**12-channel reagent reservoir**

**Background**

Laboratories that fill 96-well plates need a separate liquid for each of the twelve plate columns. Staff use 8- and 12-tip pipettes at the bench; robots use 96-tip heads. We need an open 12-channel reservoir that sits wherever a microplate sits. Most are discarded after one run.

**Goals**

- Hold 20 mL in each channel without spilling into the next at 5 degrees of tilt.
- Leave no more than 0.2 mL in a channel with the tips 1 mm above its lowest line.
- Accept a loose microplate lid (made for tops of about 124 x 82 mm) or a heat-sealed foil about 0.1 mm thick.
- Stack, foil on, and lift apart freely.
- Show which end holds channel 1, and take handwriting.

**Constraints**

- Footprint 127.76 x 85.48 mm, each within 0.25 mm, corners R3.18. Nests measure 128.3 to 128.6 x 86.1 to 86.4 mm inside.
- Nest clips need a foot 2.41 mm high, within 0.38 mm, with a ledge of at least 1.27 mm.
- Channel pitch 9 mm, first centre 14.38 mm from the short edge. Eight tips span 63 mm, starting 11.24 mm from the long edge. Tips are up to 6.5 mm across at the brim.
- Height at most 50 mm; empty mass at most 90 g.
- Grippers squeeze the long sides with 20 N, at worst 26 N; the sides may give 0.5 mm at 20 N.
- Storage to -80 °C; empty autoclaving at 121 °C. Contact with water, 70% ethanol and dilute bleach.
- 200,000 a year. This is a cheap consumable, so cost matters greatly.

## Design

**What the tips and the tilt demand**

The brief fixes the plan: twelve channels at 9 mm pitch, running across the tray. What is left to me is how to share each 9 mm between liquid and wall, and how deep to go.

A mouth 8.3 mm wide leaves a 0.7 mm divider. A 6.5 mm tip then has 0.9 mm each side, and the loosest nest lets the smallest tray allowed shift (128.6 - 127.51) / 2 = 0.55 mm, so it still clears. Lengthwise, the tip row measures 63 + 6.5 = 69.5 mm. A 71.4 mm mouth leaves 0.95 mm at each end against 0.59 mm of shift. A small lead-in, 0.5 mm deep at 15 degrees, guides a stray tip.

Tilt matters along the channel. At 5 degrees the liquid climbs 35.7 x tan 5° = 3.1 mm at one end. With the floor described below, 20 mL reaches 40.0 mm above the bench, so the brim must stand at about 43.1 mm. I choose 44.5 mm. Going to the permitted 50 mm would add about 3 mL a channel that nobody asked for, with more plastic and longer mould cores. At 44.5 mm a channel holds 22.6 mL to the brim, so I can call it 22 mL nominal, but 20 mL is the fill for carrying.

**A floor that gives up its liquid**

With tips 1 mm up, a flat floor 7.6 x 70.7 mm keeps 0.54 mL. A half-round floor of 3.8 mm radius keeps about 0.25 mL. Both fail the 0.2 mL limit. A V with sides 50 degrees from upright and 3 mm deep is 0.48 mm wide at the bottom before rounding and 2.86 mm wide 1 mm higher. That is 1.67 mm² x 67 mm = 0.11 mL. The V also stops a round tip from sealing against the floor when it touches down.

The ends of the V are ramps 35 degrees from upright. They leave the groove level over 66 mm, longer than the 63 mm row plus nest shift. The underside follows the V as a keel, so the floor stays about 1 mm thick on the sides and 0.85 mm on the end ramps. A flat underside would put thick wedges of plastic beside each groove, which cool slowly and sink.

**Two walls or one**

The outer wall could also be the end wall of the channels. That saves plastic, but the next tray in a stack would then stand on the wet brim or its foil. The two faces of the wall also need opposite draft, so a 1.2 mm wall at the brim would be about 1.9 mm at the floor.

I hang a separate basin inside a skirt, joined by a 1 mm deck. The basin's long walls are 1.0 mm, its end walls 1.2 mm and the skirt 1.2 mm, or 1.1 mm in the writing band at its top. The deck is dry and carries the stack. Filling the space between the walls with plastic would add roughly 60 cm³, or 55 g, and break the mass limit. I leave open pockets below, crossed by five ribs on each long side and seven at each end.

The side ribs stand at every second divider, so a gripper's squeeze runs from skirt to rib to divider and across to the other side. For a jaw pressing between ribs I treat the skirt as a clamped panel, with E = 1300 MPa and D = E t³ / 12(1 - ν²) = 223 N·mm. In a 17 mm bay, 0.007 x 20 x 17² / 223 = 0.18 mm. The corner bays are about 25 mm wide and give 0.39 mm by the same sum. Real edges turn a little, and at 1.1 mm thick the same sum gives 0.51 mm against the 0.5 mm allowed, so the corners are the doubtful place. Each needs one more rib, at the basin's end wall, to cut the bay to 17 mm.

A full channel beside an empty one loads its divider with at most 0.4 kPa. As a cantilever 38.5 mm high and 1.04 mm in mean thickness, ignoring help from its ends, it leans about 0.2 mm at the top. That is acceptable, as the tips have 0.9 - 0.55 = 0.35 mm left.

**Foot, foil and stack**

The foot is a flange 2.41 mm high with a 1.4 mm ledge. It is hollow underneath: a recess 1.4 mm deep drops over the deck of the tray below, with about 0.45 mm of play a side. Pushed fully to one side, the recess's 1.2 mm ledge would meet only the rounded edge of the deck opposite. Most ribs therefore continue down the skirt as 1.3 mm tails, which land on the deck too. The trays stop on flat faces and cannot wedge.

Basin wall and dividers rise 0.3 mm above the deck, so a foil meets them first and in one plane. The lead-ins leave a land 0.43 mm wide on each divider. In a stack the keels hang 0.3 mm above that lip, enough for a 0.1 mm foil. On the bench they stand 2.0 mm clear, so only the flange sets the level.

A 6 mm chamfer on one skirt corner marks the channel 1 end. It stays off the flange, so the nest still has four corners to locate. The top 11.7 mm of the skirt takes a light matt texture for writing, bounded by a 0.1 mm step. The texture isn't in the model yet.

**Plastic and mould**

Polystyrene is clear and cheap but softens below 121 °C. Polycarbonate survives the autoclave but costs more than a throwaway tray can bear. Medical polypropylene takes the heat, the ethanol and the bleach.

Thermoforming is cheap at this volume, but channels 41.5 mm deep and 8.3 mm wide would stretch the sheet to almost nothing, and each divider would need two layers. Injection moulding makes the tray in one shot, with no joint between reagents.

The mould pulls straight and parts at the foot of the flange. Twelve polished blades form the channels; cores from below form the pockets. I use 0.5 degree of draft. It costs about 1 mL a channel and thickens the divider from 0.7 mm at the top to 1.4 mm at the root. One degree would cost twice the volume and make the root 2 mm. The ribs grow from 0.4 mm at the foot of the tails to 1.1 mm at the deck. That is slightly thicker than the deck itself, so faint sink marks may show there, outside the sealing lip.

The gate sits under the middle divider, on a 5 mm pad 1.5 mm above the keels' lowest faces. Plastic flows from thick roots to thin brims. The longest path, out along the floor, up the basin, over the deck and down the skirt, is roughly 150 mm, so I ask for a high-flow grade. The sprue is drilled off, leaving a dimple that touches nothing. The part shrinks onto the blades, so a stripper ring pushes it off by the deck, helped by air.

No parts are bought in and nothing is assembled. After moulding come sprue removal, blowing clean, gauging after a day's shrinkage, leak-testing of samples, stacking and bagging.

**Check against the brief**

- 20 mL at 5 degrees: met. There is 4.5 mm of headroom, good for 7 degrees held still; sloshing is to be tested. A 22 mL fill leaves 1.05 mm and spills at 1.7 degrees.
- Liquid left: met, 0.11 mL.
- Lid: met; the top measures 124.0 x 81.8 mm.
- Foil: to be tested, because 0.43 mm is a narrow seal.
- Stacking: to be tested. The clearances allow it as drawn, but only 0.2 mm is left between keels and foil, and warping could use that up.
- Channel 1 mark: met by the chamfer. Handwriting: to be tested on the texture.
- Footprint and corners: drawn at nominal. Shrinkage of 1.6% is 2 mm over the length, so the 0.25 mm tolerance is to be tested on moulded parts.
- Foot: height met, 2.41 mm. The ledge is 1.38 mm against 1.27 mm, of which about 0.6 mm is flat between the radii. The clips' hold is to be tested; if they slip, the 0.5 mm edge radius must shrink.
- Channel pitch, first centre and tip clearance: met, at 9 mm, 14.38 mm and 0.35 mm after nest shift.
- Height: met, 44.5 mm.
- Mass: met, 83 cm³ x 0.905 = 75 g of the 90 g allowed.
- Grip: not shown at the corner bays, which need the extra ribs; then to be tested at 20 and 26 N, there first.
- Temperature: to be tested. Polypropylene is brittle at -80 °C, and thin walls may warp in the autoclave. Freezing 20 mL of water makes about 21.8 mL, which only just fits.
- Chemicals: met; polypropylene resists water, 70% ethanol and dilute bleach at room temperature.
- Cost: not costed; one material, one shot and one trimming step help, but the mould and 200,000 trays a year must be priced before release.

One limit on use stays open. Eight tips sunk together into 20 mL have only 0.33 mL of spare room each, and a blunt cone 6.5 mm across at the brim takes about 0.5 mL. So they should follow the level down, or the fill should drop to 19 mL, and to 18 mL for the widest tips. If the buyer can't work that way, the brim must rise towards 50 mm.

design.py (build123d, millimetres) builds the pieces and their assembly, and ends with product, the parts list, where each made piece names the folder of its shop programs. Its other words: order: each copy with the way it comes from, and how far; carries: the load of its use; yearly: how many are made in a year; spec: the ratings, loads, sizes and flows of such a product.

FILE: design.py
"""Twelve-channel reagent reservoir, 12 x 22 mL nominal: one moulding of natural polypropylene."""

from math import radians, tan

from build123d import *


HEIGHT = 44.5
WALL = 1.0  # deck, floor and long basin walls
DRAFT = 0.5
EDGE_R = 0.5
ROOT_R = 0.25  # at rib roots and inside corners

# Flange: ANSI/SLAS 1 footprint, ANSI/SLAS 3 short flange
LENGTH, WIDTH, CORNER_R = 127.76, 85.48, 3.18
FLANGE_H = 2.41
LEDGE = 1.4
RECESS_H = 1.4  # takes the deck of the next reservoir in a stack with a lid's play

# Skirt and deck: they take a standard microplate lid, or the recess of the next reservoir
SKIRT_L, SKIRT_W, SKIRT_R = LENGTH - 2 * LEDGE, WIDTH - 2 * LEDGE, 2.0
DECK_R = 0.3
SKIRT_WALL = 1.2  # bears a gripper's squeeze in the wide corner bays
KEY = 6.0  # chamfer at the end with trough 1
BAND_Z, BAND_STEP = 32.5, 0.1
LIP_H = 0.3  # sealing lip round the troughs
DECK_Z = HEIGHT - LIP_H
CEILING_Z = DECK_Z - WALL

# Troughs: one under each column of tips, ANSI/SLAS 4. The nominal 22 mL stands 1 under the brim, and tips follow
# the level down; 19 mL leaves room to sink eight tips to the floor at once, to carry it briskly or to freeze it.
TROUGHS, PITCH = 12, 9.0
MOUTH_W, MOUTH_L, TROUGH_R = 8.3, 71.4, 0.5
LEAD_IN, LEAD_ANGLE = 0.5, 15  # depth and slope; a flat sealing land stays on each divider
FLARE = LEAD_IN * tan(radians(LEAD_ANGLE))
END_WALL = 1.2
BASIN_L, BASIN_W = (TROUGHS - 1) * PITCH + MOUTH_W + 2 * END_WALL, MOUTH_L + 2 * WALL
BASIN_Z, BASIN_R = 5.0, 1.0

# Floor: a V groove in each trough, and a keel under it
FILM_GAP = 0.3  # in a stack the keels clear the lip below and its sealing film
KEEL_Z = RECESS_H + LIP_H + FILM_GAP
FLOOR_Z, VEE_DEPTH = BASIN_Z + WALL, BASIN_Z - KEEL_Z
VEE_ANGLE, RAMP_ANGLE = 50, 35  # sides and ends, from upright: the groove takes eight tips with a nest's play
GATE_PAD_D, GATE_PAD_Z, GATE_PAD_DRAFT = 5.0, 3.5, 5  # under the middle divider, sunk between two keels
DIMPLE_D, DIMPLE_ANGLE = 4.0, 118  # in the gate pad, where the sprue is taken off
DIMPLE_H = DIMPLE_D / 2 / tan(radians(DIMPLE_ANGLE / 2))

# Ribs between basin and skirt
SIDE_RIBS, END_RIBS = 5, 7
RIB_EDGE = 0.4  # at the tail's foot; the draft brings it to the skirt's thickness at the deck
TAIL, TAIL_R = 1.3, 1.0
SHORT_RIBS = 3  # the middle end ribs have no tail

ON_PLANE = (Align.CENTER, Align.CENTER, Align.MIN)
UNDER_PLANE = (Align.CENTER, Align.CENTER, Align.MAX)


def upright(shapes):
    """The faces that run along the mould's pull."""
    return shapes.filter_by(lambda face: abs(face.normal_at().Z) < 0.1)


def inside_corners(z):
    """The concave edges of the part in hand that lie at height z."""
    return edges().filter_by_position(Axis.Z, z - 0.01, z + 0.01).filter_by(lambda edge: edge.is_interior)


def skirt_outline(z, inset=0.0):
    """The drafted skirt at height z, inset from its outer face."""
    with BuildSketch() as outline:
        Rectangle(SKIRT_L, SKIRT_W)
        chamfer(vertices().sort_by(Axis((0, 0, 0), (1, 1, 0)))[0], KEY)
        fillet(vertices(), SKIRT_R)
        if step := inset + (z - FLANGE_H) * tan(radians(DRAFT)):
            offset(amount=-step)
    return outline.sketch


def hanging(shape, z):
    """A shape that was drawn upward from its base, turned over to hang from height z."""
    return Location((0, 0, z), (180, 0, 0)) * shape


def vee(width, length):
    """A V with ramps at its ends, standing on its wide face."""
    with BuildPart() as ridge:
        Box(width, length, VEE_DEPTH, align=ON_PLANE)
        draft(faces().filter_by(Axis.X), Plane.XY, VEE_ANGLE)
        draft(faces().filter_by(Axis.Y), Plane.XY, RAMP_ANGLE)
    return ridge.part


def trough_room():
    """The inside of one trough."""
    narrowing = 2 * (HEIGHT - FLOOR_Z) * tan(radians(DRAFT))
    groove = vee(MOUTH_W - narrowing, MOUTH_L - narrowing)
    with BuildPart() as room:
        with BuildSketch():
            Rectangle(MOUTH_W, MOUTH_L)
        extrude(amount=HEIGHT - FLOOR_Z, taper=DRAFT)
        with Locations((0, 0, HEIGHT - FLOOR_Z)):
            add(groove)
        fillet(edges() - edges().group_by(Axis.Z)[0], TROUGH_R)
        with BuildSketch():
            RectangleRounded(MOUTH_W + 2 * FLARE, MOUTH_L + 2 * FLARE, TROUGH_R + FLARE)
        extrude(amount=2 * LEAD_IN, taper=LEAD_ANGLE)
    return hanging(room.part, HEIGHT)


def basin_block():
    """The outside of the basin, with a keel under each V groove, and the gate pad."""
    keel = vee(MOUTH_W, MOUTH_L)
    underside = Plane.XY.offset(CEILING_Z - BASIN_Z)
    with BuildPart() as basin:
        with BuildSketch():
            RectangleRounded(BASIN_L, BASIN_W, BASIN_R)
        extrude(amount=CEILING_Z - BASIN_Z, taper=DRAFT)
        with Locations(underside), GridLocations(PITCH, 0, TROUGHS, 1):
            add(keel)
        fillet(edges().group_by(Axis.Z)[-1] + inside_corners(CEILING_Z - BASIN_Z), EDGE_R)
        with BuildSketch(underside):
            Circle(GATE_PAD_D / 2)
        extrude(amount=BASIN_Z - GATE_PAD_Z, taper=GATE_PAD_DRAFT)
        with Locations((0, 0, CEILING_Z - GATE_PAD_Z)):
            Cone(0, DIMPLE_D / 2, DIMPLE_H, align=UNDER_PLANE, mode=Mode.SUBTRACT)
    return hanging(basin.part, CEILING_Z)


def rib_grid():
    """Side and end ribs, with the tails that run down the skirt."""
    with BuildPart() as ribs:
        with BuildSketch(Plane.XY.offset(RECESS_H)):
            with GridLocations(2 * PITCH, 0, SIDE_RIBS, 1):
                Rectangle(RIB_EDGE, WIDTH)
            with GridLocations(0, PITCH, 1, END_RIBS):
                Rectangle(LENGTH, RIB_EDGE)
        extrude(amount=CEILING_Z - RECESS_H)
        draft(upright(faces()), Plane.XY.offset(RECESS_H), -DRAFT)
        with BuildPart(mode=Mode.SUBTRACT):
            with BuildSketch():
                Rectangle(SKIRT_L - 2 * (SKIRT_WALL + TAIL), SKIRT_W - 2 * (SKIRT_WALL + TAIL))
            extrude(amount=BASIN_Z, taper=DRAFT)
            fillet(edges().group_by(Axis.Z)[-1], TAIL_R)
            Box(LENGTH, SHORT_RIBS * PITCH, BASIN_Z, align=ON_PLANE)
    return ribs.part


def underside_room():
    """The stacking recess, and the dry pockets between skirt, basin and ribs."""
    with BuildPart() as room:
        with BuildSketch():
            RectangleRounded(SKIRT_L, SKIRT_W, CORNER_R - LEDGE)
        extrude(amount=RECESS_H, taper=DRAFT)
        fillet(edges().group_by(Axis.Z)[-1], ROOT_R)
        with BuildSketch(Plane.XY.offset(RECESS_H)):
            add(skirt_outline(RECESS_H, SKIRT_WALL))
        extrude(amount=CEILING_Z - RECESS_H, taper=DRAFT)
        add([basin_block(), rib_grid()], mode=Mode.SUBTRACT)
        pocket_edges = edges().filter_by(lambda edge: edge.center().Z > FLOOR_Z)
        fillet(pocket_edges, ROOT_R)
    return room.part


def make_reservoir():
    trough, underside = trough_room(), underside_room()
    with BuildPart() as reservoir:
        # Flange
        with BuildSketch():
            RectangleRounded(LENGTH, WIDTH, CORNER_R)
        extrude(amount=FLANGE_H, taper=DRAFT)
        fillet(edges().group_by(Axis.Z)[-1], EDGE_R)

        # Skirt and writing band
        with BuildSketch(Plane.XY.offset(FLANGE_H)):
            add(skirt_outline(FLANGE_H))
        extrude(amount=BAND_Z - FLANGE_H, taper=DRAFT)
        fillet(inside_corners(FLANGE_H), ROOT_R)
        with BuildSketch(Plane.XY.offset(BAND_Z)):
            add(skirt_outline(BAND_Z, BAND_STEP))
        extrude(amount=DECK_Z - BAND_Z, taper=DRAFT)
        fillet(edges().group_by(Axis.Z)[-1], DECK_R)

        # Sealing lip
        with BuildSketch(Plane.XY.offset(DECK_Z)):
            RectangleRounded(BASIN_L, BASIN_W, BASIN_R)
        extrude(amount=LIP_H, taper=DRAFT)
        fillet(edges().group_by(Axis.Z)[-1], ROOT_R)

        # Underside and troughs
        add(underside, mode=Mode.SUBTRACT)
        with GridLocations(PITCH, 0, TROUGHS, 1):
            add(trough, mode=Mode.SUBTRACT)
    return reservoir.part


if __name__ == "__main__":
    reservoir = make_reservoir()
    assembly = Compound(children=[
        Location((0, 0, 0)) * reservoir,  # Reservoir-1
    ])

EMPTY_N, LIQUID_N, LID_N = 0.75, 2.6, 0.2
FULL_N = EMPTY_N + LIQUID_N
CLIP_N = 6  # drag of a nest's spring clips on the flange
GRIP_N, HARD_GRIP_N = 20, 26
GRIP_AT = [PITCH, -SKIRT_W / 2, HEIGHT / 2]  # between two ribs
CORNER_BAY_AT = [(TROUGHS - 1) * PITCH / 2, -SKIRT_W / 2, HEIGHT / 2]  # where the skirt gives most
MOUTH_AT = [PITCH / 2, 0, HEIGHT]
TIP_TRAVEL = HEIGHT - FLOOR_Z + VEE_DEPTH - 1  # ends 1 above the groove


def act(name, mate, by, curve, role="grip", at=GRIP_AT, source="worked"):
    """One routine act; curve is travel in mm against force in N. In the role "hold" the reservoir stands and the mate moves."""
    return {"act": name, "mate": mate, "from": 0, "to": curve[-1][0], role: "Reservoir-1", "at": at,
            "by": [by], "curve": curve, "source": source}


product = {
    "name": "12-channel reagent reservoir",
    "yearly": 200000,
    "pieces": {"Reservoir": {"folder": "reservoir", "material": "PP medical", "finish": "translucent white plastic"}},
    "order": [{"put": ["Reservoir-1"]}],
    "carries": [{"on": ["Reservoir-1"], "newtons": LIQUID_N}],
    "spec": {
        "size": [LENGTH, WIDTH, HEIGHT],
        "grams": 75,
        "mates": [["Reservoir-1", "SBS plate"], ["Reservoir-1", "SBS top"], ["Reservoir-1", "pitch 9"]],
        "wetted": ["Reservoir-1"],
        "meets": ["water", "ethanol", "bleach", "autoclave"],
        "range_c": [-80, 121],
        "loads": [{"on": "Reservoir-1", "newtons": HARD_GRIP_N, "way": [0, 1, 0], "at": at} for at in (GRIP_AT, CORNER_BAY_AT)],
        "acts": [
            act("lift", "stack of reservoirs", "weight", [[0, EMPTY_N], [50, EMPTY_N]]),
            act("plate in nest", "SBS nest", "the nest's spring clips on the flange",
                [[0, -EMPTY_N], [2, -EMPTY_N], [3.5, 8], [4, CLIP_N - EMPTY_N], [5, CLIP_N - EMPTY_N]],
                source="usual 5 to 15 N against clips"),
            act("fill a trough", "serological pipette", "nothing: its tip runs free", [[0, 0], [5, 0]], "hold", MOUTH_AT),
            act("plate lid", "SBS lid", "the lid's weight, lifted off", [[0, LID_N], [6.5, LID_N]], "hold", [0, 0, HEIGHT]),
            act("lower tips into a trough", "tip 200", "nothing: the tips run free, 3 under the falling level",
                [[0, 0], [TIP_TRAVEL, 0]], "hold", MOUTH_AT),
            act("plate grip", "gripper jaws", "the skirt's stiffness", [[0, 0], [0.2, GRIP_N]]),
            act("lift full out of the nest", "SBS nest", "weight with twelve full troughs, and the nest's clips",
                [[0, FULL_N + CLIP_N], [1, FULL_N + CLIP_N], [3, FULL_N], [10, FULL_N]]),
        ],
    },
}
